Garment factories that cut the same style many times spread their cloth in tall lays, and cutting these by hand is slow and uneven. They need an automatic multi-ply fabric cutting table. It takes a lay from the spreading table, holds the plies still, cuts the pattern pieces from a computer file and brings them to a place where one person can pick them up. Many lays are longer than the machine, so they have to be cut in stages.

The machine runs two shifts a day in air full of lint. The operator must be able to restore the cutting edge without taking the tool out, and to clean out lint without dismantling the machine.

The maker is a mid-sized machine builder with machining, plastics forming, sheet-metal, welding, painting and electrical departments. It has the usual suppliers of castings, extrusions, gears, heat treatment, moulded parts and automation components.

| Target or limit | Value |
|---|---|
| Yearly volume | 150 |
| Cutting area, along × across the cloth | at least 1,600 × 1,500 mm |
| Cloth width | up to 1,600 mm |
| Lay | 80 mm high, up to 6 m long |
| Cloth on the cutting area | 150 kg |
| Cutting force | 100 N |
| Travel speed, both directions | at least 0.8 m/s |
| Advance of the lay | at least 10 m/min |
| Height of surfaces that carry cloth | 800 to 900 mm |
| Length × width × height | at most 5,400 × 2,800 × 1,800 mm |
| Mass | at most 3,500 kg |
| Supply | 380 V three-phase, 63 A; 25 kW of installed motors; air at 0.55 MPa |
| Emergency stops | on each long side and at the delivery end |

## Design

## What an 80 mm lay asks for

The tool must pass through 80 mm of cloth and come out below the last ply at every point of its motion. It must also turn in small notches. The lay has to move, because 6 m of cloth does not fit on a machine 5.4 m long.

| Choice | Alternative | Why it loses |
|---|---|---|
| Narrow reciprocating knife | Round knife | At radius 100 mm and 85 mm deep, it cuts 2√(100² − 15²) = 198 mm long at the top ply |
| Bed that conveys the lay | Fixed table, long gantry | A 6 m lay exceeds the permitted length |
| Suction through a narrow channel | Whole chamber under suction | 1.6 × 1.5 m × 28 kPa presses 67 kN onto the moving bed |
| Toothed belts for X and Y | Ball screws | A 25 mm screw, 1.9 m long, may turn at about 880 rpm with a margin against whirling; with 25 mm lead that is 0.37 m/s |

X runs with the cloth, Y across it and Z up.

## A bed the knife can enter

Nylon bristles 42 mm high let the blade go below the cloth. They sit on 50 aluminium slats at 100 mm pitch, carried by two chains. The top is at 830 mm and the returning bristle tips at 402 mm, which leaves room for the gearmotor below.

Each slat has one 44 mm suction hole over a central manifold. Two rows of wear strips form a channel 44 mm wide, so suction pulls the bed down with only 0.044 × 2.0 × 28,000 = 2.5 kN. Foam seals close the slat ends, and a film on each bristle row bars air from the ends of the bed.

Slats, bristles and chains weigh about 350 kg. With friction of 0.3, the drag is 0.3 × (3,500 + 1,500 + 2,500) = 2.3 kN. The gearmotor gives 850 N·m at a radius of 127 mm, or 6.7 kN, which leaves a reserve for the side seals.

A comb with tines at 40 mm pitch dips 11 mm into the bristles and lifts the cloth onto the unloading belt. The infeed plate lies 7 mm above the bed, because the bristle rows' corners rise 5.7 mm as they round the sprockets.

## Moving the knife at 0.8 m/s

Both axes use 20-tooth AT10 pulleys, 200 mm per turn. At 3,000 rpm and 10:1 they reach 1.0 m/s. I design for 5 m/s² while cutting; the moving masses are estimates.

| Axis | Needed | Rated supply |
|---|---|---|
| X, about 120 kg with the rotor's effect | 120 × 5 + 100 = 700 N | 1,400 N, 1.5 kW servo |
| Y, about 40 kg | 40 × 5 + 100 = 300 N | 370 N, 400 W servo |
| Z, about 14 kg | 137 N up | 440 N up, 330 N down, 32 mm cylinder |
| Steering, edge 4 mm off axis | 100 × 0.004 = 0.4 N·m | 1.5 N·m, 100 W servo, 5:1 gears |

One motor drives both X belts through a 25 mm cross shaft. With the head at the far side, the shaft's twist lets that side lag by about 0.3 mm while accelerating. The motor could pull 4,200 N for a moment, but ten clamped belt teeth hold about 2,350 N, so the drive is limited to 2,000 N. If one belt took all of that, its clamp would have 350 N left for preload, which must still be worked out. A size 25 rail stands on each side.

The beam is a 160 × 80 mm hollow extrusion with a second moment of about 3.4 × 10⁶ mm⁴. Under 400 N at mid-span it sags 400 × 2,120³ / (48 × 70,000 × 3.4 × 10⁶) = 0.3 mm. The Y belt returns inside it.

## Driving and steering one blade

The blade is 8 × 2.5 × 160 mm. A crank of 10 mm throw gives a 20 mm stroke at 4,500 rpm. Lowered, the point runs 5 to 25 mm below the bed surface and the edge reaches at least 105 mm above it.

The link drives the square knife bar through a ball swivel, so the crank need not turn with the blade. A bronze bush with a square bore steers the bar. Three ball bearings in each of two guides support the blade; the one behind it in the lower guide takes the cutting force, and the bush keeps the bar from tilting.

About 120 g reciprocate: 0.12 × 0.010 × 471² = 266 N. Holes in the crank disc balance half, leaving about 160 N with the link's second-order share. Cylinder and weight hold the lift down with about 470 N.

The lift cylinder stands behind the knife. Above the slide plate, whose top is at 1,537 mm, its 195 mm body would reach 1,732 mm and leave only 68 mm under the height limit for rod end, mountings and hood. A pilot check valve holds the knife if air fails.

The sprung foot presses with an estimated 18 N on the bare bed and 33 N on a full lay. Raised, it clears the bed by 115 mm.

Two sets of diamond discs grind the raised blade. They float 2 mm on a small rail; a new blade pushes them back 0.9 mm, so they follow that much wear until a pin stops them.

## Materials and processes at 150 a year

| Pieces | Material | Process and what it asks |
|---|---|---|
| Frame, manifold, ducts, cabinet | Steel S235 | Sawn and laser-cut, welded in a jig; rail seats milled afterwards, since welding distorts them |
| Covers and skirts | Steel DC01 | Laser-cut, folded or welded, powder coated; 1.5 to 2 mm sheet |
| Slats | Aluminium 6063-T6 | Own extrusion; 7,500 a year justify the die |
| Beam | Aluminium 6063-T6 | Own extrusion; pads leave metal for milling both rail seats in one set-up |
| Gantry and head plates | Aluminium 6061-T6 | Laser-cut; locating edges milled, holes milled or drilled in a jig |
| Spindle, link, blade guides | Aluminium 7075-T6 | Turned or milled, for low moving mass |
| Crank, pin, knife bar | Steel 42CrMo4 | Turned or milled; bar hardened and ground |
| Steering gears | C45 wheel, 42CrMo4 pinion | Turned and hobbed |
| Blade | Tool steel O1 | Laser-cut, hardened, ground |
| Wear and return strips | Acetal | Sawn and drilled; 499 mm lengths can grow with warmth |
| Hood halves | ABS | Vacuum-formed and routed; drafted, with a seam in the middle |

Motors, gearboxes, rails, bearings, belts, chains, sprockets, bristles, valves, turbine, filter cartridge and electrical units other than the two FR4 I/O boards are bought.

## Air, cables and stopping

Air passes from the manifold through 100 mm ducts and hoses to a filter, an 18.5 kW turbine and a silencer. The loom, six cables and an air tube, runs through one energy chain in the near side cover, and up a flat duct on the gantry's leg. The lines for the head go on through a second chain.

Stop buttons sit on both ends of the gantry and on the unloader. They vent the air and make the drives brake; torque goes off 0.3 s later. Limit switches trip 3 mm past the cutting area, and absorbers stop a coasting gantry within 30 mm, before the blade reaches the comb.

## Assembly and service

1. Weld and paint the frame; fit electrics, unloader and vacuum plant.
2. Fit wear strips, shafts and chains, then slats, bristles and return strips.
3. Fit X rails and drives. Lower the finished gantry at x = 1,860 mm, where the bed edges are notched for its saddles, and clamp the belts.
4. Mount the bench-tested head, lay the cables and close the covers.

The blade leaves downward after two screws. Half a turn of a knob frees the filter lid, which swings 90°. The mains isolator has its own panel, so the skirts come off without touching it.

## Verdict against the brief

| Target | Verdict |
|---|---|
| Cutting area | Met: 1,800 × 1,700 mm |
| Cloth width | Met: bed 1,800 mm, belt 1,810 mm |
| Lay height and length | Met for reach; cut in stages |
| 150 kg of cloth | Met for the bed drive, by the drag estimate |
| 100 N cutting force | Met in static strength, down to the narrowest blade that the wheels leave; its life to be tested |
| Travel speed | Met: 1.0 m/s |
| Advance | Met: 86°/s × 800 mm per turn = 11.5 m/min |
| Surface height | Met: 830 mm bed, 876 mm infeed lip |
| Size | Met: 4,835 × about 2,560 × 1,610 mm, with the console's hanging conduit |
| Mass | About 3,000 kg estimated; to be weighed. Even four of the eight 15 kN feet would carry 9 kN each at the limit |
| Supply | Met: motors and fans total 24.4 kW and about 55 A; air at 0.55 MPa |
| Emergency stops | Met: three |
| Edge restored in place | Missed by 2 mm: the discs grind the raised blade from its point to 103 mm above it, but a full lay uses 105 mm; the discs must sit 2 mm higher. Sharpness to be tested |
| Lint cleaned out | Filter: through its lid. Chamber: through wall openings, once five screws free a front skirt; reach to be tried |
| Pick-up by one person | Met: the belt brings the pieces to its open end, 830 mm high |
| 150 a year | Processes chosen for it; shop hours not yet worked out |
| Plies held still, lint, two shifts | To be tested |

The blade is the softest member. On a full lay the force acts 51 mm below the lower guide: 100 × 51 = 5,100 N·mm. Over a section modulus of 9.6 mm³ that is 530 MPa, and the bottom ply lags 1 to 2 mm, as the blade also bends between guide and knife bar. After 2.9 mm of wear the modulus would be 2.5 × 5.1² / 24 = 2.7 mm³ and the stress 1,900 MPa, which can break the blade.

So the pin that ends the wheels' forward float stops the grinding after 0.9 mm. The 7.1 mm that are left have a second moment of 31.2 mm⁴, with the edge 4.56 mm from the neutral axis: 31.2 / 4.56 = 6.8 mm³, and 5,100 / 6.8 = 750 MPa. Hardened O1 yields at about 1,500 MPa. The bottom ply then lags up to 3 mm, and blades are used up about three times as fast as with 2.9 mm to grind. The brief gives no tolerance between plies, so the buyer must be asked for one; if 3 mm exceeds it, the blade must be wider, as a corrected path would shift all plies alike. The life of O1 must be tested at this width; if it falls short, the pin must stop the wheels sooner. High-speed steel would stand more heat.

Other points stay open:

- The bed's leakage is unmeasured, so the turbine's 28 kPa may not be reached under a lay. Measure it with film over the cloth; if plies shift, the seals must be improved.
- X and Y have no holding brakes, so they can be pushed once torque is off. Whether their motors need brakes belongs in the risk assessment below.
- Protection of people in the gantry's path is missed: nothing senses a hand there, and the gantry can strike someone at 1.0 m/s. Before release it needs a safeguard that stops gantry, head and knife before they reach anyone; a risk assessment must settle its kind and place. The model doesn't have this safeguard yet.

design.py (build123d, millimetres) builds the pieces and their assembly, and ends with product, the parts list, where each made piece names the folder of its shop programs. Its other words: bodies: what moves as one, the first standing still; joins: how the copies of a body hold; joints: a tree, each at 0 in the pose drawn; stops: copies that meet at the end of a range; loops: pins that close a linkage; couples: gears, screws, belts and cables; springs: their two ends; cables: drawn only; order: each copy with the way it comes from, and how far; show: about six seconds of the product at work; bends: pressed aside as the other moves; carries: the load of its use; yearly: how many are made in a year; spec: the ratings, loads, sizes and flows of such a product; drives: what moves each axis; tools: tool points with their payload. Part 1 of 6:

FILE: design.py
"""Multi-ply fabric cutter: a steered, reciprocating knife on a gantry over a vacuum bristle conveyor, with an unloading belt.

X runs with the cloth from the infeed end, Y across from the middle of the bed, Z up from the floor.
"""
import math
from collections import defaultdict

from build123d import *


X, Y, Z = Vector(1, 0, 0), Vector(0, 1, 0), Vector(0, 0, 1)
NEAR, FAR = SIDES = (-1, 1)
NAMED_SIDES = ((NEAR, "Near"), (FAR, "Far"))
PITCH = {2: 0.4, 3: 0.5, 4: 0.7, 5: 0.8, 6: 1, 8: 1.25, 10: 1.5, 12: 1.75, 16: 2}
CLEAR = {2: 2.4, 3: 3.4, 4: 4.5, 5: 5.5, 6: 6.6, 8: 9, 10: 11, 12: 13.5}
KEYS = {15: (5, 5, 3, 25), 19: (6, 6, 3.5, 28), 25: (8, 7, 4, 63), 40: (12, 8, 5, 70)}  # DIN 6885 A by shaft: width, height, depth in the shaft, length

# ---------------------------------------------------------------- outside
BED_Z, BED_HALF = 830, 900
SHEET = 2
COVER_Y, COVER_Z, COVER_LENGTH = 1220, (440, 870), 2930
SLOT_Y, SLOT_END, BRUSH_BACK = (1040, 1088), 2450, 7
SKIRT_Y, SKIRT_Z, SKIRT_START, SKIRT_SEAM = 1110, 50, 80, 1850
SKIRT_NOTCH = ((3860, 3962), (SKIRT_Z, 90))
HATCH_X, HATCH_Z, HATCH_SIZE = 2530, 275, (356, 250, 18)
PANEL_Y, PANEL_Z = 1180, (540, 838)
END_X, END_LEAN = 3980, 10.5
EXHAUST_Y, EXHAUST_Z = 120, 270
NAMEPLATE, NAMEPLATES = (330, 70, 2), ((205, -COVER_Y, 824), (3925, -PANEL_Y, 797))
POST_X, POST_Y, POST_Z, POST_TUBE = -130, 1150, (800, 1375), (40, 40, 3)
CROSSBAR_Z, CROSSBAR_D = 1060, 25
FEET_X = (280, 1710, 2175, 3905)

# ---------------------------------------------------------------- welded frame
BASE_TUBE, BASE_Z, BASE_X = (100, 80, 5), 100, (SKIRT_START + SHEET, 3960)
BASE_Y, BASE_TOP = SKIRT_Y - SHEET - BASE_TUBE[0] / 2, BASE_Z + BASE_TUBE[1] / 2
BAY = 868
STATIONS = [BASE_X[0] + BASE_TUBE[0] / 2 + k * BAY for k in range(4)]
LEG_X, LEG_Y, LEG_TUBE = (2962, 3910), 945, (60, 60, 4)
WALL_Y, WALL_X, WALL_TOP = (910, 922), (6, 2926), COVER_Z[1] - SHEET
RIB, FLOOR, BULKHEAD_X = 10, 6, 2728
SIDE_BEAM, SIDE_BEAM_Z, SIDE_BEAM_X = (200, 80, 5), 740, (122, 2740)
TROUGH_Z, TROUGH_X, LANE_Y = 600, (990, 2741), 1161
COVER_SCREW_Y, SKIRT_SCREW_Z, BRACKET_SCREW_Z = (1160, 1208), 415, 522
DECK_SCREWS_X = range(130, 2700, 640)
WIREWAY_X, WIREWAY_Y, WIREWAY_Z, BULKHEAD_LEAD_Y = 2840, 1035, 200, (480, 410)
ISOLATOR_AT, ISOLATOR_SCREWS, ISOLATOR_PANEL_X = (2850, 300), 80, 2772
LEDGE_X, LEDGE_SIZE, LEDGE_SCREWS_Y = (105, 150, 2560, 2690), (40, 20), (-750, 0, 750)
INFEED_Z, COMB_Z = BED_Z + 7, BED_Z + 1  # the corners of the bristle rows rise 5.7 as they come round a sprocket
LEDGES = [Vector(x, 0, z) for x, z in zip(LEDGE_X, (INFEED_Z, INFEED_Z, COMB_Z, COMB_Z))]
EDGE_X, EDGE_Y, EDGE_SCREW_Y, EDGE_Z, EDGE_SHEET = (460, 2530), (952, 972), 965, BED_Z - 5, 4  # beside the cutting window the decks stand back for the presser foot and its overtravel
STAY_SCREWS = (150, 620)

# ---------------------------------------------------------------- bristle conveyor, inside
BED_SHAFT_X, BED_SHAFT_Z, BED_SHAFT_D = (300, 2400), 616, 40
SLAT_PITCH, SLAT_WIDTH, SLAT_HEIGHT, SLAT_WALL, BRISTLE_HEIGHT, SUCTION_D = 100, 96, 25, 4, 42, 44
SLAT_R = BED_Z - BRISTLE_HEIGHT - SLAT_HEIGHT - BED_SHAFT_Z
CHAIN_Y, SPROCKET_TIP = 830, 270
BEARER_X, BEARER_TUBE, BEARER_TOP = (520, 1070, 1620, 2170), (60, 100, 4), 653
RUNNER_Y, RUNNER_TUBE, RUNNER_X = (-700, -300, 300, 700), (40, 100, 4), (350, 2350)
STRIP, STRIP_LENGTH, STRIP_GAP, STRIP_HOLES, RETURN_Y = (30, 10), 500, 1, (100, 400), 880  # short lengths in clearance holes, free to grow with warmth
STRIP_STARTS = range(0, RUNNER_X[1] - RUNNER_X[0], STRIP_LENGTH)
STRIP_SCREWS, STRIP_SUNK, RAMP = [start + x for start in STRIP_STARTS for x in STRIP_HOLES], 5, 60
MANIFOLD_X, MANIFOLD_WIDTH, MANIFOLD_SHEET, MANIFOLD_STRIP_Y = (400, BED_SHAFT_X[1]), 200, 4, (SUCTION_D + STRIP[0]) / 2
SEAL_STRIP, SIDE_SEAL_X, LIP_WIDTH, BARRIER, ROW_HALF = 14, (310, 2490), 30, 0.35, SLAT_PITCH / 2 - 0.2
INFEED_END, COMB_X, COMB_FOLD, COMB_DIP, TINE_PITCH, APRON = 280, (2437, 2860), 95, 12, 40, 4  # the comb begins past the blade's overtravel
DRIVE_CHAIN_Y = 992
# Sprockets for roller chains 16B-1 and 10B-1: bore, tip circle, teeth, roller, tooth width, hub
BED_SPROCKET, BELT_SPROCKET = (BED_SHAFT_D, 149, 17, 16, 16, 80), (25, 83, 15, 10, 9, 52)
BED_MOTOR, BELT_MOTOR = (2156, 245), (2845, 483)
# Two-bolt flange bearings UCFT 208 and UCFT 205: bore, bolt spacing, length, width, flange, height
BIG_BEARING, SMALL_BEARING = (40, 144, 172, 102, 16, 36), (25, 99, 124, 70, 13, 27)

# ---------------------------------------------------------------- unloader
ROLLER_X, ROLLER_D, ROLLER_WALL, BELT_HALF, BELT_SHEET = (2878, 4620), 76, 3, 905, 2
ROLLER_Z = BED_Z - BELT_SHEET - ROLLER_D / 2
ARM_Y, ARM_Z, ARM_X, ARM_SHEET = (915, 975), (736, PANEL_Z[1] - SHEET), (2932, 4665), 4
TIE_X, TIE_TUBE, SLIDER_X, SLIDER_SHEET = (3040, 3760, 4480), (40, 40, 3), (2960, 4570), 3
TAKE_UP_X, TAKE_UP_Y, LUG, BED_LUG_X = 4487, 988, 20, BED_SHAFT_X[0] + 115
TIP_AXLE_D, TIP_BEARING_D, TIP_BEARING_WIDTH = 25, 52, 18  # bearing 2205
ARM_BUTTONS_X, ARM_BUTTON_Y, BUTTON_HOLE = (4254, 4338), 940, 22.3
RESET_X = 4200  # under the near arm

# ---------------------------------------------------------------- vacuum plant but for the lid
DUCT_D, DUCT_WALL, DUCT_X, DUCT_Z, HOSE_WALL = 100, 2, 2000, 570, 3
LID_X, LID_Z, LID_D, LID_SHEET, NECK_D, NECK_END = 3175, 315, 380, 1.5, 324, -1150
LID_SHAPE = ((0, 0), (110, 0), (145, 14), (LID_D / 2 - LID_SHEET, 14), (LID_D / 2 - LID_SHEET, 40))
FILTER_Y, FILTER_HALF, FILTER_TOP, FILTER_SHEET = (-1100, -720), 172, 495, 3
PLANT_Z = BASE_TOP + FLOOR
TURBINE_AT, TURBINE_MOUNTS = Vector(3260, -205, 430), ((-150, 150), (140, 620))
BAY_FAN_AT, BAY_FAN_D, BAY_FAN_HOLES = Vector(3650, 445, PLANT_Z), 225, 100
SILENCER_AT, SILENCER_SCREWS = Vector(3800, -40, PLANT_Z), (0, (-310, 310))

# ---------------------------------------------------------------- X and Y axes
GANTRY_X, HEAD_Y, KNIFE_AHEAD = 1860, -650, 230
WINDOW_X, WINDOW_Y = (600, 2400), (-850, 850)
# Profile rail guide of size 25 (HGR25 with HGH25CA blocks)
RAIL, RUNNER_BLOCK, BLOCK_HOLES = (23, 22), (84, 48, 40), 17.5
X_RAIL_Y, X_RAIL_Z, X_RAIL_MIDDLE, X_RAIL_LENGTH, X_BLOCKS = 1070, 795, 1270, 2200, 95
Y_RAIL_X, Y_RAIL_LENGTH, Y_BLOCKS = 62, 2080, 70
X_RAIL_SCREWS, Y_RAIL_SCREWS, RAIL_SHOULDER, SEAT_BAR = range(-1080, 1081, 60), range(-1020, 1021, 60), 3, (60, 20)
SWITCH_AFTER, X_ABSORBER_AFTER, Y_ABSORBER_AFTER, ABSORBER_STROKE, ABSORBER_CAP = 3, 18, 3, 12, 8  # past the ends of the window
SWITCH_LENGTH, SWITCH_GAP, X_SWITCH_Y, Y_SWITCH_X, ABSORBER_Y = 35, 2, 966, -15, 970
Y_ABSORBER_AT = (93, -95)
PULLEY_D, BELT_BACK, BELT_WIDTH, PULLEY_RATIO = 61.8, 2.5, 32, 360 / (20 * 10)  # AT10 with 20 teeth
SADDLE_Z, PLATE, SADDLE_HALF, SADDLE_WING, SHELF_HALF = X_RAIL_Z + RUNNER_BLOCK[2], 15, 140, 118, 28
X_BELT_Y, X_PULLEY_X, X_PULLEY_Z = 1005, (70, 2795), SADDLE_Z - BELT_BACK - PULLEY_D / 2
X_MOTOR_Y, X_MOTOR_HOLES, X_PLATE_SCREWS_Z, TENSION_SCREW_Y = 1045, 41, (600, 680), 968
CLAMP_SIZE, CLAMP_HOLES, CLAMP_TEETH = (230, 60, 6), ((-105, -50, 50, 105), 23), 20
BEAM_WIDTH, BEAM_HEIGHT, BEAM_TOP, BEAM_HALF, END_PLATE = 160, 80, 1130, 1060, 20
BEAM_PORTS, END_PLATE_SCREWS = ((-70, -10), (-70, -70), (70, -10), (70, -50)), (-36, 0, 36)
Y_BELT_Z, Y_PULLEY_Y, Y_PULLEY_X = -40, 1135, BEAM_WIDTH / 2 + 10 - BELT_BACK - PULLEY_D / 2
Y_SHELF_Z, Y_SHELF_SCREWS, Y_MOTOR_HOLES = Y_BELT_Z - 21, (12, 50), 24.75
SHROUD_SIZE, SHROUD_Z, BOX_SIZE, BOX_TOP, THIN = (410, 160), (875, 960), (225, 150), 1129, 1.5
STOP_BUTTON_AT, KEYPAD_LEAD = (-20, 1070), (20, 120)
LOOM_DUCT, LOOM_DUCT_Z, LOOM_DUCT_SCREWS, JUNCTION_AT, JUNCTION_SCREWS = (60, 20, 1.5), (856, 900), (868, 890), (-60, -115), 32
LINK_PITCH, LINK_WIDTH, LINK_HEIGHT, LINK_TURN, CHAIN_SCREWS = 80, 60, 35, 45, 19
LOOP_HEIGHT, BEND_HINGES, LINK_CAMBER = LINK_PITCH / math.tan(math.radians(LINK_TURN / 2)), 180 // LINK_TURN, 6
X_CHAIN_LINKS, Y_CHAIN_LINKS = (10, 4), (3, 11)  # in the lower and the upper run
X_CHAIN_ANCHOR = GANTRY_X + (X_CHAIN_LINKS[1] - X_CHAIN_LINKS[0]) * LINK_PITCH

# ---------------------------------------------------------------- cutting head, from a datum on the knife line
HEAD_Z = 1100
GANTRY, HEAD = Vector(GANTRY_X, 0, BEAM_TOP), Vector(GANTRY_X + KNIFE_AHEAD, HEAD_Y, HEAD_Z)
LIFT, FOOT_TRAVEL, SHARPENER_TRAVEL, THROW, LINK_LENGTH = 150, 120, 100, 10, 130
CARRIAGE_Z, CARRIAGE_HALF = BEAM_TOP - HEAD_Z + RUNNER_BLOCK[2], 115
BACK_X, BACK_Z, BACK_SCREWS_Y = (-140, -125), (-75, 445), (-105, -30, 30, 105)
CHEEK, CHEEK_SCREWS = 10, ((-252, 77.5), (-208, 77.5), (-132.5, 160), (-132.5, 370))
ROD_X, ROD_Y, ROD_D, ROD_BLOCK_Z, BUSHING_Z, BUSHING_HOLES = -91, 80, 20, (-60, 430), (140, 380), 20
SLIDE_X, SLIDE_Z, SLIDE_HALF = (-70, -58), (19, 437), 110
CYLINDER_X, CYLINDER_HOLES, CYLINDER_LENGTH = -175, 17, 195
HOUSING_Z, HOUSING_SCREWS, CAP_SCREWS = (20, 60), ((-46, 46), (28, 42)), 47
SPINDLE_Z, SPINDLE_D, SPINDLE_SEAT, SPINDLE_NOSE, WHEEL_SCREWS, FELT = (17, 59.5), 80, 100, (26, 64.5), (20, 13), 5
GEAR_MODULE, GEAR_BACKLASH, WHEEL_TEETH, PINION_TEETH, WHEEL_TOP = 1, 0.06, 100, 20, 80
WHEEL_FACE, PINION_FACE = (10, WHEEL_TOP - HOUSING_Z[1]), (0, 12)
PINION_X, C_MOTOR_Z, C_POSTS, C_MOTOR_HOLES = GEAR_MODULE * (WHEEL_TEETH + PINION_TEETH) / 2, 98, (68, (-30, 30)), 16.25
CRANK_Z, CRANK_HOLES, KNIFE_MOTOR_Z, KNIFE_MOTOR_HOLES, BELT_TAKE_UP = 245, 19, 350, 40.65, 4
CRANK_D, CRANK_FACE_X, BALANCE_D, BALANCE_AT, PULLEY_KEY_X, PULLEY_SCREW = 76, -7, 20, (15.5, -20), -85, 14.5
CRANK_PULLEY_D, MOTOR_PULLEY_D, KNIFE_BELT_X = 30.7, 46.6, -91  # HTD 5M with 20 and 30 teeth
BLADE_SIZE, BLADE_TIP, BLADE_EDGE, BLADE_BEVEL = (8, 2.5, 160), -145, 130, 14
BLADE_SCREWS = ((-0.5, 3), (0.5, 10.5))  # off the middle, so that the blade fits one way only
BAR, BAR_PLAY, BAR_Z, BAR_BUSH = 10, 0.06, (-1, 90), (-30, 2)
FOOT_D, FOOT_Z, FOOT_PLATE, FOOT_ROD_X, FOOT_ROD_Y = 160, -155, 4, 10, 30
GUIDE_ENDS, GUIDE_HALF, GUIDE_HEIGHT, GUIDE_SCREWS, GUIDE_SINK, GUIDE_POST = (-12, 25), 22, 14, (18.5, (-14, 14)), 6, 20
GUIDE_ROLLER, ROLLER_GAP = (4, 13, 5), 0.03  # bearing 624: bore, outside, width
WHEEL_X, WHEEL_Y, WHEEL_D, WHEEL_FLOAT, YOKE_Z, SHELF_SCREWS = -106.5, 11.5, 24, 2, -102, ((-280, -170), (-20, 20))
BOARD_SIZE, BOARD_HOLES, HEAD_BOARD_AT, VALVES_AT = (110, 70, 1.6), (50, 30), (-70, 250), (70, 330)
BOARD_PLUGS, LEAD_HOLES, LOOM_RADIUS = {"Bus": (-46, 0), "Outputs": (15, 26), "Inputs": (15, -26)}, (38, 170), 8.5

# ---------------------------------------------------------------- hood: its outline at the seam, and how far each section lies inside it
HOOD_WALL, HOOD_HALF, HOOD_BOTTOM, HOOD_SEAM = 3, 168, -25, 1
HOOD_LINE = ((-372, HOOD_BOTTOM - 30), (-368, 150), (-350, 330), (-295, 455), (-180, 502), (-40, 510), (80, 480), (170, 400), (232, 270), (256, 120), (262, HOOD_BOTTOM - 30))
HOOD_SECTIONS = ((-12, -1), (18, 1), (48, 3.5), (78, 7), (106, 13), (130, 23), (150, 40), (163, 63), (HOOD_HALF, 90))
HOOD_NOTCH = ((-400, -40), (-400, 92), (-125, 92, 30), (-85, 45, 20), (-45, 68, 30), (150, 68, 50), (195, -40))
HOOD_SCREWS = ((-160, 130), (-160, 340), (100, 160))

# ---------------------------------------------------------------- console and cabinet
CONSOLE_X, CONSOLE_Y, CONSOLE_BASE, CONSOLE_WALL, CONSOLE_POSTS = 3135, -1085, (390, 80, 50), 3, (-120, 120)
TRAY_X, TRAY_Y, TRAY_Z = (2850, 3490), (-1175, -860), 952
SCREEN_AT, SCREEN_SIZE, SCREEN_TILT = Vector(3215, -965, 985), (510, 345, 45), 12
KEYBOARD_AT, MOUSE_AT = (3125, -1065, TRAY_Z), (3425, -1065, TRAY_Z)
CABINET_AT, CABINET_SIZE, CABINET_SHEET = Vector(3010, 600, PLANT_Z), (850, 270, 570), 4


# ---------------------------------------------------------------- materials and finishes
STEEL, SHEET_STEEL, STAINLESS, SHAFT_STEEL = "mild steel S235", "steel DC01", "stainless steel 304", "steel C45"
ALUMINIUM, EXTRUSION, ALLOY_STEEL = "aluminium 6061-T6", "aluminium 6063-T6", "alloy steel 42CrMo4"
WHITE, GREY, DARK, BLUE, NAVY = "#eeeef6 paint", "#9a9cab paint", "#33363d paint", "#0c58d8 paint", "#0d2f7e paint"
SILVER, AZURE, ZINC, BLACK = "aluminium", "#3f93c9 paint", "zinc steel", "black plastic"
PIECES = {}


def made(name, material, finish, **more):
    """Lists the piece that the function below builds as one that the shop makes."""
    PIECES[name] = {"folder": name.lower().replace(" ", "_").replace("-", "_"), "material": material, "finish": finish, **more}
    return lambda function: function


def bought(name, sold_as, finish, grams, **more):
    """Lists the piece that the function below builds as a bought one."""
    PIECES[name] = {"bought": sold_as, "finish": finish, "grams": grams, **more}
    return lambda function: function


def threads(d, points, way, length, male=False, pitch=None):
    return [{"male": male, "d": d, "pitch": pitch or PITCH[d], "from": Vector(p), "to": Vector(p) + way * length} for p in points]


# ---------------------------------------------------------------- features that many pieces share
def grid(xs, ys, zs):
    """Every point whose x, y and z are among those given."""
    xs, ys, zs = (v if isinstance(v, (list, tuple, range)) else [v] for v in (xs, ys, zs))
    return [Vector(x, y, z) for x in xs for y in ys for z in zs]


def both(half, middle=0):
    return (middle - half, middle + half)


def block(xs, ys, zs, mode=Mode.ADD):
    """A box between two values of each coordinate."""
    with Locations((min(xs), min(ys), min(zs))):
        Box(*(abs(b - a) for a, b in (xs, ys, zs)), align=Align.MIN, mode=mode)


def boss(d, points, way, length, mode=Mode.ADD):
    """A cylinder from each point along way."""
    with Locations(*(Plane(p, z_dir=way) for p in points)):
        Cylinder(d / 2, length, align=(Align.CENTER, Align.CENTER, Align.MIN), mode=mode)


def drill(d, points, way, depth):
    boss(d, points, way, depth, Mode.SUBTRACT)


def counterbore(size, points, way, depth, sunk):
    drill(CLEAR[size], points, way, depth)
    drill({3: 6, 4: 8, 5: 10, 6: 11}[size], points, way, sunk)


def countersink(size, points, way, depth):
    """Holes for ISO 10642 screws."""
    with Locations(*(Plane(p, z_dir=way) for p in points)):
        Cone(1.12 * size, size / 2, 0.62 * size, align=(Align.CENTER, Align.CENTER, Align.MIN), mode=Mode.SUBTRACT)
    drill(CLEAR[size], points, way, depth)


def side_plane(y):
    """Sketch plane with the machine's x and z; it extrudes toward -y."""
    return Plane.XZ.offset(-y)


def outline(corners, plane=Plane.XY):
    """A sketch through corners (u, v) or (u, v, radius)."""
    points = [c[:2] for c in corners]
    if sum(a[0] * b[1] - b[0] * a[1] for a, b in zip(points, points[1:] + points[:1])) < 0:
        points.reverse()
    with BuildSketch(plane) as sketch:
        Polygon(*points, align=None)
        for u, v, radius in (c for c in corners if len(c) == 3):
            fillet(sketch.vertices().sort_by_distance((u, v))[0], radius)
    return sketch.sketch


def window(us, vs, radius, plane=Plane.XY):
    """A sketch of a rectangle with round corners."""
    return outline([(us[i], vs[k], radius) for i, k in ((0, 0), (1, 0), (1, 1), (0, 1))], plane)


def slots(centres, length, width, plane=Plane.XY, angle=0):
    with BuildSketch(plane) as sketch:
        with Locations(*centres):
            SlotOverall(length, width, rotation=angle)
    return sketch.sketch


def profile(steps):
    """Half section of a round piece from (diameter, z) corners, to be revolved about Z."""
    return outline([(d / 2, *rest) for d, *rest in steps], Plane.XZ)


def folded(line, thickness, plane, radius=None):
    """Section of a folded sheet. The metal lies left of the line; the inside radius is one thickness unless given."""
    radius = radius or thickness
    points = [Vector(*p) for p in line]
    ways = [(b - a).normalized() for a, b in zip(points, points[1:])]
    face, back = [], []
    for point, before, after in zip(points, ways[:1] + ways, ways + ways[-1:]):
        turn = before.cross(after).Z
        behind = point + Z.cross(before + after) * (thickness / (1 + before.dot(after)))
        radii = [(), ()] if abs(turn) < 1e-9 else [(radius + thickness,), (radius,)][::1 if turn > 0 else -1]
        face.append((point.X, point.Y, *radii[0]))
        back.append((behind.X, behind.Y, *radii[1]))
    return outline(face + back[::-1], plane)


def box_section(size, plane):
    """Section of a rectangular tube of size (width, height, wall)."""
    width, height, wall = size
    with BuildSketch(plane) as sketch:
        RectangleRounded(width, height, 1.5 * wall)
        RectangleRounded(width - 2 * wall, height - 2 * wall, 0.5 * wall, mode=Mode.SUBTRACT)
    return sketch.sketch


def ring(outside, bore, plane=Plane.XY):
    with BuildSketch(plane) as sketch:
        Circle(outside / 2)
        Circle(bore / 2, mode=Mode.SUBTRACT)
    return sketch.sketch


def band(first, d1, second, d2, thickness, plane):
    """Section of a closed belt that lies on two wheels."""
    a, b = Vector(*first), Vector(*second)
    along = (b - a).normalized()
    wrap = math.degrees(math.acos((d1 - d2) / 2 / (b - a).length))
    left, right = along.rotate(Axis.Z, wrap), along.rotate(Axis.Z, -wrap)
    with BuildSketch(plane) as sketch:
        for grown, mode in ((thickness, Mode.ADD), (0, Mode.SUBTRACT)):
            r1, r2 = d1 / 2 + grown, d2 / 2 + grown
            with BuildLine():
                ThreePointArc(a + left * r1, a - along * r1, a + right * r1)
                Line(a + right * r1, b + right * r2)
                ThreePointArc(b + right * r2, b + along * r2, b + left * r2)
                Line(b + left * r2, a + left * r1)
            make_face(mode=mode)
    return sketch.sketch


def toothed(tip_d, count, gap_circle, gap_d, plane=Plane.XY):
    """Outline of a sprocket or timing pulley: a round gap for each roller or belt tooth."""
    with BuildSketch(plane) as sketch:
        Circle(tip_d / 2)
        with PolarLocations(gap_circle / 2, count, start_angle=180 / count):
            Circle(gap_d / 2, mode=Mode.SUBTRACT)
    return sketch.sketch


def spur_teeth(count, plane):
    """Outline of an involute gear of 20 degrees pressure angle."""
    pitch_r = GEAR_MODULE * count / 2
    base_r, tip_r, root_r = pitch_r * math.cos(math.radians(20)), pitch_r + GEAR_MODULE, pitch_r - 1.25 * GEAR_MODULE
    start_r = max(base_r, root_r)

    def involute(r):
        angle = math.acos(min(base_r / r, 1))
        return math.tan(angle) - angle

    def flank(tooth, side, r):
        half = (math.pi * GEAR_MODULE / 2 - GEAR_BACKLASH) / (2 * pitch_r) + involute(pitch_r) - involute(r)
        angle = 2 * math.pi * tooth / count + side * half
        return (r * math.cos(angle), r * math.sin(angle))

    edges = []
    for tooth in range(count):
        for side in SIDES:
            edges.append(Edge.make_three_point_arc(*(flank(tooth, side, r) for r in (start_r, pitch_r, tip_r))))
            if root_r < start_r:
                edges.append(Edge.make_line(flank(tooth, side, root_r), flank(tooth, side, start_r)))
        edges.append(Edge.make_line(flank(tooth, -1, tip_r), flank(tooth, 1, tip_r)))
        edges.append(Edge.make_line(flank(tooth, 1, root_r), flank(tooth + 1, -1, root_r)))
    with BuildSketch(plane) as sketch:
        make_face(edges)
    return sketch.sketch


def hexagon(across_flats, plane=Plane.XY):
    with BuildSketch(plane) as sketch:
        RegularPolygon(across_flats / 2, 6, major_radius=False)
    return sketch.sketch


def bush(outside, bore, length):
    """A plain ring or tube standing on z = 0."""
    with BuildPart() as piece:
        extrude(ring(outside, bore), length)
    return piece.part


def bearing_ring(seat, race, width):
    with BuildPart() as piece:
        revolve(profile([(seat, 0), (race, 0), (race, width / 2 - 2), (race + 4, width / 2), (race, width / 2 + 2), (race, width), (seat, width)]))
    return piece.part


def key_top(shaft):
    """How far the back of a parallel key lies from the axis."""
    width, height, depth, length = KEYS[shaft]
    return shaft / 2 - depth + height


def key_seat(shaft, centre, along, out):
    """The floor of the keyseat at that point of a shaft's axis."""
    return Plane(Vector(centre) + out * (shaft / 2 - KEYS[shaft][2]), along, out)


def key(shaft, seat=Plane.XY, mode=Mode.ADD):
    """A parallel key standing on its seat, or the keyseat for it."""
    width, height, depth, length = KEYS[shaft]
    extrude(slots([(0, 0)], length, width, seat), height, mode=mode)


def keyed_bore(shaft, zs, screw, screw_z):
    """A hub's bore along Z, with the keyway toward X and the hole for a set screw over it."""
    drill(shaft, [(0, 0, zs[0])], Z, zs[1] - zs[0])
    block((0, key_top(shaft) + 0.3), both(KEYS[shaft][0] / 2), zs, Mode.SUBTRACT)
    drill(screw, [(key_top(shaft), 0, screw_z)], X, shaft)


def hub_thread(shaft, hub, screw, screw_z):
    return threads(screw, [(key_top(shaft), 0, screw_z)], X, hub / 2 - key_top(shaft))


# ---------------------------------------------------------------- standard fasteners
def make_cap_screw(d, length):
    head, socket = {2: (3.8, 1.5), 3: (5.5, 2.5), 4: (7, 3), 5: (8.5, 4), 6: (10, 5), 8: (13, 6), 10: (16, 8), 12: (18, 10)}[d]
    with BuildPart() as screw:
        revolve(profile([(0, -length), (d, -length), (d, 0), (head, 0), (head, d), (0, d)]))
        extrude(hexagon(socket, Plane.XY.offset(d)), -0.55 * d, mode=Mode.SUBTRACT)
    return screw.part


def make_button_screw(d, length):
    with BuildPart() as screw:
        revolve(profile([(0, -length), (d, -length), (d, 0), (1.9 * d, 0), (1.8 * d, 0.2 * d), (0.8 * d, 0.55 * d), (0, 0.55 * d)]))
        extrude(hexagon(0.6 * d, Plane.XY.offset(0.55 * d)), -0.35 * d, mode=Mode.SUBTRACT)
    return screw.part


def make_countersunk_screw(d, length):
    with BuildPart() as screw:
        revolve(profile([(0, -length), (d, -length), (d, -0.62 * d), (2.24 * d, 0), (0, 0)]))
        extrude(hexagon(0.6 * d), -0.44 * d, mode=Mode.SUBTRACT)
    return screw.part


def make_hexagon_bolt(d, length):
    with BuildPart() as bolt:
        extrude(hexagon({10: 16, 12: 18}[d]), 0.64 * d)
        boss(d, [(0, 0, 0)], -Z, length)
    return bolt.part


def make_nut(d):
    across_flats, height = {4: (7, 3.2), 5: (8, 4.7), 6: (10, 5.2), 8: (13, 6.8), 10: (16, 8.4), 12: (18, 10.8)}[d]
    with BuildPart() as nut:
        extrude(hexagon(across_flats), height)
        drill(d, [(0, 0, 0)], Z, height)
    return nut.part


def lock_nut(d, across_flats, height):
    with BuildPart() as nut:
        extrude(hexagon(across_flats), height)
        drill(d, [(0, 0, 0)], Z, height)
    return nut.part


def make_set_screw(d, length):
    with BuildPart() as screw:
        boss(d, [(0, 0, 0)], -Z, length)
        extrude(hexagon(d / 2), -0.45 * d, mode=Mode.SUBTRACT)
    return screw.part


def make_dowel_pin(d, length):
    with BuildPart() as pin:
        boss(d, [(0, 0, 0)], Z, length)
        chamfer(pin.edges().filter_by(GeomType.CIRCLE), d / 10)
    return pin.part


def make_parallel_key(shaft):
    with BuildPart() as piece:
        key(shaft)
    return piece.part


# ---------------------------------------------------------------- welded frame
BASE_SCREWS_X = {NEAR: (200, 1000, 1780, 1950, 2850, 3010, 3800), FAR: (200, 1000, 1780, 1950, 2700, 3010, 3800)}
END_SKIRT_SCREWS_Z, PANEL_SCREW = (165, 400), 32
BRACKET_X = (LEG_X[0], 3310, LEG_X[1])
SIDE_BRACKETS = {NEAR: BRACKET_X, FAR: LEG_X}  # the cabinet opens between those of the far side
WALL = WALL_Y[1] - WALL_Y[0]
AIR_UNIT_AT, DUMP_VALVE_X, DUMP_VALVE_SCREWS, GEARMOTOR_HOLES = (HATCH_X, 230), HATCH_X - 105, 26, 46
LEDGE_SCREWS = [top + Vector(x, 0, -LEDGE_SIZE[1] / 2) for top in LEDGES for x in both(10)]
DECK_SCREWS = [(x, EDGE_SCREW_Y if EDGE_X[0] < x < EDGE_X[1] else WALL_Y[0] + WALL / 2) for x in DECK_SCREWS_X]
UPSLOPE = Z.rotate(Axis.Y, END_LEAN)
OUTWARD = X.rotate(Axis.Y, END_LEAN)
END_FOOT = Vector(END_X, 0, SKIRT_Z)


def leaning(z):
    """The x of the leaning end at height z."""
    return END_X + (z - SKIRT_Z) * math.tan(math.radians(END_LEAN))


def tube(size, plane, length):
    with BuildPart() as piece:
        extrude(box_section(size, plane), length)
    return piece.part


def cross_tube(size, half_length):
    with BuildPart() as piece:
        extrude(box_section(size, Plane.XZ), half_length, both=True)
    return piece.part


def base_rail(side):
    with BuildPart() as rail:
        extrude(box_section(BASE_TUBE, Plane.YZ.offset(BASE_X[0])), BASE_X[1] - BASE_X[0])
        drill(18, grid(FEET_X, 0, -BASE_TUBE[1] / 2), Z, BASE_TUBE[2])
        drill(5, grid(BASE_SCREWS_X[side], side * BASE_TUBE[0] / 2, 0), Y * -side, BASE_TUBE[2])
    return rail.part


@made("Near base rail", STEEL, DARK)
def make_near_base_rail():
    return base_rail(NEAR)


@made("Far base rail", STEEL, DARK)
def make_far_base_rail():
    return base_rail(FAR)


@made("Base cross member", STEEL, DARK)
def make_base_cross_member():
    return cross_tube(BASE_TUBE, BASE_Y - BASE_TUBE[0] / 2)


@made("Foot plate", STEEL, DARK)
def make_foot_plate():
    with BuildPart() as plate:
        extrude(window(both(45), both(35), 4), -16)
        drill(16, [(0, 0, 0)], -Z, 16)
    return plate.part


@bought("Levelling foot", "levelling foot M16, pad 100, 15 kN", "black rubber", 900, threads=threads(16, [(0, 0, 36)], Z, 74, male=True))
def make_levelling_foot():
    with BuildPart() as foot:
        revolve(profile([(0, 0), (100, 0), (100, 18, 4), (40, 26), (16, 26), (16, 110), (0, 110)]))
        extrude(hexagon(24, Plane.XY.offset(26)), 10)
    return foot.part


def side_wall():
    """What both chamber walls have, from y = 0 to their thickness."""
    left, right = WALL_X
    low, high = both(14, ROLLER_Z)
    extrude(outline([(left, COVER_Z[0] + 3), (BASE_X[0], COVER_Z[0] + 3), (BASE_X[0], BASE_TOP), (right, BASE_TOP), (right, low), (ROLLER_X[0] - 14, low, 10),
                     (ROLLER_X[0] - 14, high, 10), (right - 26, high), (right - 26, WALL_TOP), (left, WALL_TOP)], Plane.XZ), -WALL)
    block(EDGE_X, (0, WALL), (EDGE_Z, WALL_TOP), Mode.SUBTRACT)
    for x in (700, 1430):
        extrude(window(both(150, x), (185, 315), 30, Plane.XZ), -WALL, mode=Mode.SUBTRACT)
    extrude(slots([(BED_SHAFT_X[0], BED_SHAFT_Z)], 70, 50, Plane.XZ), -WALL, mode=Mode.SUBTRACT)
    extrude(slots([(x, BED_SHAFT_Z) for x in both(BIG_BEARING[1] / 2, BED_SHAFT_X[0])], 33, 13, Plane.XZ), -WALL, mode=Mode.SUBTRACT)
    drill(50, [(BED_SHAFT_X[1], 0, BED_SHAFT_Z)], Y, WALL)
    drill(12, grid(both(BIG_BEARING[1] / 2, BED_SHAFT_X[1]), 0, BED_SHAFT_Z), Y, WALL)
    drill(30, [(X_PULLEY_X[1], 0, X_PULLEY_Z)], Y, WALL)
    for x, z in ((X_PULLEY_X[1], X_PULLEY_Z), (ROLLER_X[0], ROLLER_Z)):
        drill(12, grid(x, 0, both(SMALL_BEARING[1] / 2, z)), Y, WALL)
    extrude(slots([(X_PULLEY_X[0], X_PULLEY_Z)], 23, 13, Plane.XZ), -WALL, mode=Mode.SUBTRACT)
    drill(CLEAR[6], LEDGE_SCREWS, Y, WALL)
    drill(5, [(x, WALL / 2, WALL_TOP) for x, y in DECK_SCREWS if y < WALL_Y[1]], -Z, 12)
    drill(5, grid(BASE_X[0], WALL / 2, END_SKIRT_SCREWS_Z), X, 12)


@made("Near wall", STEEL, WHITE)
def make_near_wall():
    with BuildPart() as wall:
        side_wall()
        drill(DUCT_D + 0.4, [(DUCT_X, 0, DUCT_Z)], Y, WALL)
        drill(80, [(WIREWAY_X, 0, WIREWAY_Z)], Y, WALL)
        drill(5, grid(both(50, AIR_UNIT_AT[0]) + both(DUMP_VALVE_SCREWS, DUMP_VALVE_X), 0, AIR_UNIT_AT[1]), Y, WALL)
    return wall.part


@made("Far wall", STEEL, WHITE)
def make_far_wall():
    with BuildPart() as wall:
        side_wall()
        drill(50, [(ISOLATOR_AT[0], 0, ISOLATOR_AT[1])], Y, WALL)
        for x, z in (BED_MOTOR, BELT_MOTOR):
            drill(80.4, [(x, 0, z)], Y, WALL)
            drill(CLEAR[12], grid(both(GEARMOTOR_HOLES, x), 0, both(GEARMOTOR_HOLES, z)), Y, WALL)
    return wall.part


def bed_edge(side):
    line = [(WALL_Y[0], EDGE_Z), (EDGE_Y[0], EDGE_Z), (EDGE_Y[0], WALL_TOP - EDGE_SHEET), (EDGE_Y[1], WALL_TOP - EDGE_SHEET)]
    with BuildPart() as edge:
        extrude(folded([(side * y, z) for y, z in line][::side], EDGE_SHEET, Plane.YZ.offset(EDGE_X[0] + 1)), EDGE_X[1] - EDGE_X[0] - 2)
        block(both(SADDLE_HALF, GANTRY_X), both(EDGE_Y[1]), (WALL_TOP - 2 * EDGE_SHEET - 1, WALL_TOP), Mode.SUBTRACT)  # the saddle is lowered through here
        drill(5, [(x, side * y, WALL_TOP) for x, y in DECK_SCREWS if y > WALL_Y[1]], -Z, EDGE_SHEET)
    return edge.part


@made("Near bed edge", STEEL, WHITE)
def make_near_bed_edge():
    return bed_edge(NEAR)


@made("Far bed edge", STEEL, WHITE)
def make_far_bed_edge():
    return bed_edge(FAR)


@made("Infeed wall", STEEL, WHITE)
def make_infeed_wall():
    edge = [(COVER_Y - 3, COVER_Z[0] + 3, 4), (COVER_Y - 3, WALL_TOP - 1, 4), (WALL_Y[0] - 1, WALL_TOP - 1), (WALL_Y[0] - 1, BED_Z - 2, 3)]
    with BuildPart() as wall:
        extrude(outline(edge + [(-y, *rest) for y, *rest in edge[::-1]], Plane.YZ), WALL_X[0])
        drill(CLEAR[8], grid(0, both(TENSION_SCREW_Y), X_PULLEY_Z), X, WALL_X[0])
    return wall.part


@made("Bulkhead", STEEL, WHITE)
def make_bulkhead():
    with BuildPart() as bulkhead:
        block((0, FLOOR), both(WALL_Y[0]), (0, BED_Z - PLANT_Z - 5))
        drill(40, grid(0, BULKHEAD_LEAD_Y, WIREWAY_Z - PLANT_Z), X, FLOOR)
    return bulkhead.part


@made("Chamber floor", STEEL, WHITE)
def make_chamber_floor():
    with BuildPart() as floor:
        block((1, BAY - 1), both(WALL_Y[0] - 1), (0, FLOOR))
    return floor.part


@made("Plant floor", STEEL, WHITE)
def make_plant_floor():
    left, right = LEG_X[0] - 30, LEG_X[1] + 40
    bay = both(FILTER_HALF + 6, LID_X)
    corners = [(left, 905), (left, -905), (bay[0], -905), (bay[0], FILTER_Y[0] - 6), (bay[1], FILTER_Y[0] - 6), (bay[1], -905), (right, -905), (right, 905)]
    with BuildPart() as floor:
        extrude(outline([(x - LID_X, y, 3) for x, y in corners]), FLOOR)
        drill(CLEAR[10], [p + Vector(TURBINE_AT.X - LID_X, TURBINE_AT.Y) for p in grid(*TURBINE_MOUNTS, 0)], Z, FLOOR)
        drill(6, [p + Vector(SILENCER_AT.X - LID_X, SILENCER_AT.Y) for p in grid(*SILENCER_SCREWS, 0)], Z, FLOOR)
        fan = Vector(BAY_FAN_AT.X - LID_X, BAY_FAN_AT.Y)
        drill(BAY_FAN_D, [fan], Z, FLOOR)
        drill(5, [fan + p for p in grid(both(BAY_FAN_HOLES), both(BAY_FAN_HOLES), 0)], Z, FLOOR)
    return floor.part


@made("Outrigger", STEEL, WHITE)
def make_outrigger():
    inner, skirt, outer = WALL_Y[1], SKIRT_Y - SHEET, COVER_Y - SHEET - 0.5
    sill, seat, lane = COVER_Z[0] + SHEET, SIDE_BEAM_Z - SIDE_BEAM[1] / 2, both(37, LANE_Y)
    corners = [(inner, BASE_TOP), (skirt, BASE_TOP), (skirt, sill), (outer, sill, 3), (outer, WALL_TOP, 3), (lane[1], WALL_TOP), (lane[1], TROUGH_Z),
               (lane[0], TROUGH_Z), (lane[0], seat), (inner, seat)]
    with BuildPart() as rib:
        extrude(outline([(y - inner, z - BASE_TOP, *rest) for y, z, *rest in corners], Plane.YZ), RIB / 2, both=True)
        for d, z in ((80, WIREWAY_Z), (DUCT_D + 14, LID_Z)):
            drill(d, [(-RIB / 2, WIREWAY_Y - inner, z - BASE_TOP)], X, RIB)
        drill(CLEAR[8], grid(-RIB / 2, X_MOTOR_Y - PLATE / 2 - inner, [z - BASE_TOP for z in X_PLATE_SCREWS_Z]), X, RIB)
        drill(5, [(0, skirt - inner, SKIRT_SCREW_Z - BASE_TOP)], -Y, 12)
        drill(5, [(0, COVER_SCREW_Y[0] - inner, sill - BASE_TOP)], Z, 12)
        drill(5, [(0, COVER_SCREW_Y[1] - inner, WALL_TOP - BASE_TOP)], -Z, 12)
    return rib.part


@made("Side beam", STEEL, WHITE)
def make_side_beam():
    return tube(SIDE_BEAM, Plane.YZ, SIDE_BEAM_X[1] - SIDE_BEAM_X[0])


@made("Rail seat", STEEL, WHITE)
def make_rail_seat():
    ends, half = both(X_RAIL_LENGTH / 2 + 5), SEAT_BAR[0] / 2
    with BuildPart() as seat:  # face and shoulder are milled after welding
        block(ends, both(half), (-PLATE, 0))
        block(ends, (-half, -RAIL[0] / 2), (0, RAIL_SHOULDER))
        drill(6, grid(X_RAIL_SCREWS, 0, 0), -Z, PLATE)
    return seat.part


SIDE_BEAM_TOP, ABSORBER_Z = SIDE_BEAM_Z + SIDE_BEAM[1] / 2, SADDLE_Z + PLATE / 2
X_REACH = (WINDOW_X[1] - WINDOW_X[0]) / 2 + SADDLE_WING  # of the saddles' wings, from the middle of the rails
X_ABSORBER = X_REACH + X_ABSORBER_AFTER + ABSORBER_CAP + ABSORBER_STROKE
Y_ABSORBER = WINDOW_Y[1] + CARRIAGE_HALF + Y_ABSORBER_AFTER + ABSORBER_CAP + ABSORBER_STROKE
X_STOP, X_SWITCH, Y_SWITCH = X_ABSORBER + 10, X_REACH + SWITCH_AFTER, WINDOW_Y[1] + SHELF_HALF + SWITCH_AFTER


@made("End stop", STEEL, WHITE)
def make_end_stop():
    with BuildPart() as stop:
        block((0, LUG), both(17.5), (SIDE_BEAM_TOP - ABSORBER_Z, 17.5))
        drill(20, [(0, 0, 0)], X, LUG)
    return stop.part


@made("Switch bracket", STEEL, WHITE)
def make_switch_bracket():
    with BuildPart() as bracket:
        extrude(box_section(POST_TUBE, Plane.YZ), 15, both=True)
        drill(12, [(0, 0, POST_TUBE[1] / 2)], -Z, POST_TUBE[2])
    return bracket.part


@made("Take-up lug", STEEL, GREY)
def make_take_up_lug():
    with BuildPart() as lug:
        block(both(LUG / 2), (0, 25), both(32))
        drill(10, [(-LUG / 2, TAKE_UP_Y - ARM_Y[1], 0)], X, LUG)
    return lug.part


@made("Bed bearer", STEEL, WHITE)
def make_bed_bearer():
    return cross_tube(BEARER_TUBE, WALL_Y[0])


RUNNER_LENGTH, RUNNER_TOP = RUNNER_X[1] - RUNNER_X[0], BEARER_TOP + RUNNER_TUBE[1]
RETURN_Z = 2 * BED_SHAFT_Z - BED_Z - STRIP[1]


@made("Slat runner", STEEL, WHITE)
def make_slat_runner():
    with BuildPart() as runner:
        extrude(box_section(RUNNER_TUBE, Plane.YZ), RUNNER_LENGTH)
        drill(4, grid(STRIP_SCREWS, 0, RUNNER_TUBE[1] / 2), -Z, RUNNER_TUBE[2])
    return runner.part


RETURN_ANGLE, RAMP_LENGTH = (50, 50, 5), STRIP[1] * math.tan(math.radians(RAMP))


@made("Return runner", STEEL, WHITE)
def make_return_runner():
    width, height, wall = RETURN_ANGLE
    with BuildPart() as runner:
        extrude(outline([(0, 0), (width, 0), (width, wall), (wall, wall), (wall, height), (0, height)], Plane.YZ), RUNNER_LENGTH)
        drill(CLEAR[4], grid(STRIP_SCREWS, WALL_Y[0] - RETURN_Y, 0), Z, wall)
    return runner.part


@made("Wear strip", "acetal (POM)", "#e8e8e0 plastic")
def make_wear_strip():
    with BuildPart() as strip:
        block((STRIP_GAP / 2, STRIP_LENGTH - STRIP_GAP / 2), both(STRIP[0] / 2), (0, STRIP[1]))
        counterbore(4, grid(STRIP_HOLES, 0, STRIP[1]), -Z, STRIP[1], STRIP_SUNK)
    return strip.part


@made("Return strip", "acetal (POM)", "#e8e8e0 plastic")
def make_return_strip():
    (width, height), start, end = STRIP, STRIP_GAP / 2, STRIP_LENGTH - STRIP_GAP / 2
    with BuildPart() as strip:
        extrude(outline([(start, 0), (end, 0), (end - RAMP_LENGTH, height), (start + RAMP_LENGTH, height)], Plane.XZ), width / 2, both=True)
        drill(4, grid(STRIP_HOLES, 0, 0), Z, height)
    return strip.part


@made("Ledge", STEEL, GREY)
def make_ledge():
    width, height = LEDGE_SIZE
    with BuildPart() as ledge:
        block(both(width / 2), both(WALL_Y[0]), (-height, 0))
        drill(4, grid(0, LEDGE_SCREWS_Y, 0), -Z, 12)
        for side in SIDES:
            drill(6, grid(both(10), side * WALL_Y[0], -height / 2), Y * -side, 18)
    return ledge.part


# ---------------------------------------------------------------- vacuum plant but for the lid and its arm
MANIFOLD_LENGTH, MANIFOLD_HEIGHT = MANIFOLD_X[1] - MANIFOLD_X[0], RUNNER_TUBE[1] - FLOOR
DUCT_DROP, SPIGOT, SPIGOT_LENGTH = BEARER_TOP - DUCT_Z, 30, 55
DUCT_MOUTH = Vector(DUCT_X, -WIREWAY_Y, DUCT_Z - DUCT_DROP)
FILTER_MOUTH = Vector(LID_X - FILTER_HALF + FILTER_SHEET - SPIGOT_LENGTH, -WIREWAY_Y, LID_Z)  # the inlet ends flush with the inside of the box, clear of the cartridge
GASKET, GASKET_GAP = 9, 6
LID_Y = NECK_END - GASKET_GAP - LID_SHAPE[2][1]
ARM_PIVOT, KNOB_X, LID_BOSS, HINGE_PIN, HINGE_HEIGHT, LID_OPEN = -224, 218, 20, 5, 40, 90
HINGE_Y = LID_Y - LID_SHEET - LID_BOSS - RIB / 2
TURBINE_INLET, TURBINE_OUTLET = Vector(0, -125, 0), Vector(300, 0, EXHAUST_Z - TURBINE_AT.Z)
HOSE, HOSE_BORE = dict(material="rubber EPDM"), DUCT_D - 2


@made("Manifold", STEEL, WHITE)
def make_manifold():
    half = MANIFOLD_WIDTH / 2
    with BuildPart() as manifold:
        extrude(folded([(-half, MANIFOLD_HEIGHT), (-half, 0), (half, 0), (half, MANIFOLD_HEIGHT)], MANIFOLD_SHEET, Plane.YZ), MANIFOLD_LENGTH)
        drill(DUCT_D - 2 * DUCT_WALL, [(DUCT_X - MANIFOLD_X[0], 0, 0)], Z, MANIFOLD_SHEET)
    return manifold.part


@made("Manifold end", STEEL, WHITE)
def make_manifold_end():
    with BuildPart() as end:
        extrude(window(both(MANIFOLD_WIDTH / 2 + 4), (0, MANIFOLD_HEIGHT), 2, Plane.YZ), MANIFOLD_SHEET)
    return end.part


@made("Manifold top", STEEL, WHITE)
def make_manifold_top():
    """Two rows of wear strips and two lips on it make one channel under the suction holes of the slats, along the whole cutting window."""
    with BuildPart() as top:
        extrude(window((-LIP_WIDTH, MANIFOLD_LENGTH + LIP_WIDTH), both(MANIFOLD_WIDTH / 2 + 10), 4), -FLOOR)
        drill(SUCTION_D, grid(range(SLAT_PITCH // 2, MANIFOLD_LENGTH, SLAT_PITCH), 0, 0), -Z, FLOOR)
        drill(4, grid(STRIP_SCREWS, both(MANIFOLD_STRIP_Y), 0), -Z, FLOOR)
    return top.part


SEALING_STRIP = "self-adhesive closed-cell foam sealing strip with polyethylene slip face"


@bought("Manifold lip", f"{SEALING_STRIP}, 14 x 30", "black rubber", 7, material="foam")
def make_manifold_lip():
    half, lead = LIP_WIDTH / 2, SEAL_STRIP - STRIP[1]
    edge = [(half, 0), (half, STRIP[1]), (half - lead, SEAL_STRIP)]
    with BuildPart() as lip:  # the slats press it down to the height of the wear strips
        extrude(outline(edge + [(-x, z) for x, z in edge[::-1]], Plane.XZ), MANIFOLD_STRIP_Y + STRIP[0] / 2, both=True)
    return lip.part


@bought("Side seal", f"{SEALING_STRIP}, 14 x 65", "black rubber", 320, material="foam")
def make_side_seal():
    half = (SIDE_SEAL_X[1] - SIDE_SEAL_X[0]) / 2
    edge = [(half, 0), (half, -SEAL_STRIP / 2), (half - 35, -SEAL_STRIP)]
    with BuildPart() as seal:  # squeezed to 10 between the wall and the ends of slats and bristles; its own ends are skived
        extrude(outline(edge + [(-x, y) for x, y in edge[::-1]]), -65)
    return seal.part


def mitred_duct(length):
    """A duct along Z, mitred at 45 degrees through the origin."""
    with BuildPart() as duct:
        extrude(ring(DUCT_D, DUCT_D - 2 * DUCT_WALL, Plane.XY.offset(-DUCT_D)), length + DUCT_D)
        split(bisect_by=Plane((0, 0, 0), z_dir=(-1, 0, 1)))
    return duct.part


@made("Duct drop", STEEL, WHITE)
def make_duct_drop():
    return mitred_duct(DUCT_DROP)


@made("Cross duct", STEEL, WHITE)
def make_cross_duct():
    with BuildPart() as duct:
        add(mitred_duct(WIREWAY_Y + DUCT_D))
        split(bisect_by=Plane((0, 0, WIREWAY_Y), z_dir=(1, 0, -1)))
    return duct.part


@made("Hose spigot", STEEL, WHITE)
def make_hose_spigot():
    return bush(DUCT_D, DUCT_D - 2 * DUCT_WALL, SPIGOT_LENGTH)


@made("Filter box", STEEL, WHITE)
def make_filter_box():
    top, foot = FILTER_TOP - LID_Z, PLANT_Z - LID_Z
    with BuildPart() as box:
        extrude(folded([(FILTER_HALF, foot), (FILTER_HALF, top), (-FILTER_HALF, top)], FILTER_SHEET, Plane.XZ), FILTER_Y[0] - FILTER_Y[1])
    return box.part

@made("Filter side", STEEL, WHITE)
def make_filter_side():
    with BuildPart() as side:
        block((0, FILTER_SHEET), (0, FILTER_Y[1] - FILTER_Y[0]), (PLANT_Z - LID_Z, FILTER_TOP - LID_Z - FILTER_SHEET))
        drill(DUCT_D + 0.4, [(0, -WIREWAY_Y - FILTER_Y[0], 0)], X, FILTER_SHEET)
    return side.part


def filter_end(opening):
    with BuildPart() as end:
        extrude(window(both(FILTER_HALF), (PLANT_Z - LID_Z, FILTER_TOP - LID_Z), 2, Plane.XZ), FILTER_SHEET)
        drill(opening, [(0, 0, 0)], -Y, FILTER_SHEET)
    return end.part


@made("Filter front", STEEL, WHITE)
def make_filter_front():
    return filter_end(NECK_D - 12)


@made("Filter back", STEEL, WHITE)
def make_filter_back():
    return filter_end(DUCT_D + 0.4)


@made("Filter neck", STEEL, NAVY)
def make_filter_neck():
    return bush(NECK_D, NECK_D - 8, FILTER_Y[0] - FILTER_SHEET - NECK_END)


@bought("Filter cartridge", "pleated lint filter cartridge 280 x 400 with rubber push-on collar and bail", "#d8d2b8 plastic", 2500)
def make_filter_cartridge():
    with BuildPart() as cartridge:
        revolve(profile([(DUCT_D, 0), (280, 0), (280, 400), (0, 400), (0, 394), (256, 394), (256, 20), (DUCT_D, 20)]))
        with PolarLocations(134, 24):
            with Locations((0, 0, 205)):
                Box(16, 6, 340, mode=Mode.SUBTRACT)
        extrude(folded([(60, 400), (60, 438), (-60, 438), (-60, 400)], 3, Plane.XZ, 10), 8, both=True)
    return cartridge.part


@made("Filter lid", SHEET_STEEL, NAVY)
def make_filter_lid():
    with BuildPart() as lid:
        revolve(folded(LID_SHAPE[::-1], LID_SHEET, Plane.XZ, 3))
    return lid.part


@made("Lid gasket", "foam", "black rubber")
def make_lid_gasket():
    return bush(NECK_D + 16, NECK_D - 24, GASKET)  # closed-cell; the neck squeezes it by a third


def pillar(d, length, depth=22):
    with BuildPart() as piece:
        boss(d, [(0, 0, 0)], Z, length)
        drill(10, [(0, 0, length)], -Z, depth)
    return piece.part


@made("Lid boss", STEEL, GREY)
def make_lid_boss():
    return pillar(70, LID_BOSS)


@made("Arm pillar", STEEL, WHITE)
def make_arm_pillar():
    """The fixed leaf of the lid's hinge, about the upright pin. Its finger stops the open lid."""
    root, stop = -SKIRT_Y - HINGE_Y, -RIB / 2
    with BuildPart() as leaf:
        extrude(outline([(-13, root), (9, root), (9, -9, 8), (stop, -9), (stop, -22, 2), (-13, -22, 4)]), PLATE / 2, both=True)
        drill(HINGE_PIN + 0.1, [(0, 0, PLATE / 2)], -Z, PLATE)
    return leaf.part


@made("Knob pillar", STEEL, NAVY)
def make_knob_pillar():
    return pillar(20, GASKET_GAP + LID_SHEET - NECK_END - SKIRT_Y - 1)


@made("Lid arm", STEEL, GREY)
def make_lid_arm():
    end, half = ARM_PIVOT - 8, HINGE_HEIGHT / 2
    with BuildPart() as arm:
        extrude(outline([(end, -half, 3), (end + 30, -half), (0, -28), (0, 28), (end + 30, half), (end, half, 3)]), RIB)
        boss(74, [(0, 0, 0)], Z, RIB)
        block((end, ARM_PIVOT + 12), both(PLATE / 2 + 0.2), (0, RIB), Mode.SUBTRACT)
        drill(HINGE_PIN, [(ARM_PIVOT, half, RIB / 2)], -Y, HINGE_HEIGHT)
        drill(CLEAR[10], [(0, 0, 0)], Z, RIB)
    return arm.part


@bought("Lid knob", "turn clamp: star knob 40 with nose and M10 stud", "#0d2f7e plastic", 60, threads=threads(10, [(0, 0, 0)], -Z, 16, male=True))
def make_lid_knob():
    with BuildPart() as knob:  # half a turn back swings the nose off the lid's rim
        revolve(profile([(0, -16), (10, -16), (10, 0), (22, 0), (22, 16), (0, 16)]))
        extrude(slots([(-16, 0)], 58, 26), 6)
        extrude(toothed(40, 6, 45, 13, Plane.XY.offset(16)), 12)
    return knob.part


def hose(path):
    """A suction hose along a path; the corrugations are left off."""
    with BuildPart() as piece:
        sweep(ring(DUCT_D + 2 * HOSE_WALL, HOSE_BORE, Plane(path @ 0, z_dir=path % 0)), path)
    return piece.part


@bought("Suction hose", "wire-reinforced suction hose 100, 1.1 m", "black rubber", 1440, **HOSE)
def make_suction_hose():
    end = FILTER_MOUTH - DUCT_MOUTH
    return hose(FilletPolyline((0, 0, 25), (0, 0, end.Z), end + X * 25, radius=165).wire())


@bought("Turbine hose", "wire-reinforced suction hose 100, 0.45 m", "black rubber", 600, **HOSE)
def make_turbine_hose():
    end = TURBINE_AT + TURBINE_INLET - Vector(LID_X, FILTER_Y[1] + FILTER_SHEET + SPIGOT, LID_Z)
    return hose(FilletPolyline((0, -25, 0), (0, 70, 0), end - Y * 70, end + Y * 25, radius=150).wire())


@bought("Exhaust sleeve", "wire-reinforced suction hose 100, 0.13 m", "black rubber", 170, **HOSE)
def make_exhaust_sleeve():
    return bush(DUCT_D + 2 * HOSE_WALL, HOSE_BORE, 130)


@bought("Hose clip", "worm-drive hose clip 90 to 110, DIN 3017", "steel", 30, flexible=True)
def make_hose_clip():
    grip = DUCT_D + 2 * HOSE_WALL - 0.4
    with BuildPart() as clip:
        extrude(ring(grip + 1.6, grip), 6, both=True)
        boss(8, [(grip / 2 + 4.4, -12, 0)], Y, 24)
    return clip.part


TURBINE_FOOT = PLANT_Z + 30 - TURBINE_AT.Z


@bought("Turbine", "vacuum turbine 380 V 18.5 kW, 28 kPa, with pressure transmitter", "#51708f paint", 210000)
def make_turbine():
    with BuildPart() as turbine:
        boss(490, [(0, -75, 0)], Y, 150)
        boss(DUCT_D, [TURBINE_INLET], Y, 60)
        boss(DUCT_D, [TURBINE_OUTLET], -X, 250)
        boss(350, [(0, 75, 0)], Y, 25)
        extrude(toothed(315, 28, 315, 22, side_plane(100)), -480)
        boss(305, [(0, 580, 0)], Y, 140)
        block(both(80), (200, 360), (140, 225))
        block(both(110), (120, 570), (TURBINE_FOOT, -100))
        block(both(180), (100, 660), (TURBINE_FOOT, TURBINE_FOOT + 12))
        drill(460, [(0, -60, 0)], Y, 120)
        drill(DUCT_D - 8, [TURBINE_INLET], Y, 70)
        drill(DUCT_D - 8, [TURBINE_OUTLET], -X, 250)
        drill(CLEAR[10], grid(*TURBINE_MOUNTS, TURBINE_FOOT), Z, 12)
    return turbine.part


@bought("Turbine mount", "rubber mount 60 x 30, M10 stud and M10 socket", "black rubber", 170,
        threads=threads(10, [(0, 0, 0)], -Z, 18, male=True) + threads(10, [(0, 0, 30)], -Z, 14))
def make_turbine_mount():
    with BuildPart() as mount:
        revolve(profile([(0, -18), (10, -18), (10, 0), (60, 0), (60, 30), (10, 30), (10, 16), (0, 16)]))
    return mount.part


@bought("Silencer", "absorption silencer, 100 ports", "#1c1c20 paint", 18000)
def make_silencer():
    height = EXHAUST_Z - PLANT_Z
    inlet, outlet = (-160, TURBINE_AT.Y - SILENCER_AT.Y, height), (255, EXHAUST_Y - SILENCER_AT.Y, height)
    with BuildPart() as silencer:
        extrude(window(both(125), (0, 250), 20, Plane.XZ), 290, both=True)
        block(both(40), both(330), (0, 5))
        boss(DUCT_D, [inlet], X, 50)
        boss(140, [outlet], -X, 140)
        block(both(95), both(260), (30, 220), Mode.SUBTRACT)
        drill(DUCT_D - 4, [inlet], X, 80)
        drill(134, [outlet], -X, 170)
        drill(CLEAR[6], grid(*SILENCER_SCREWS, 0), Z, 5)
    return silencer.part


# ---------------------------------------------------------------- bristle conveyor, inside
BIG_UNIT, SMALL_UNIT = "flange bearing unit UCFT 208", "flange bearing unit UCFT 205"
BED_GEARMOTOR = "three-phase AC motor 380 V 1500 W with encoder and planetary gearbox 100:1, shaft 40"
BELT_GEARMOTOR = "three-phase AC motor 380 V 750 W with helical gearbox 30:1"
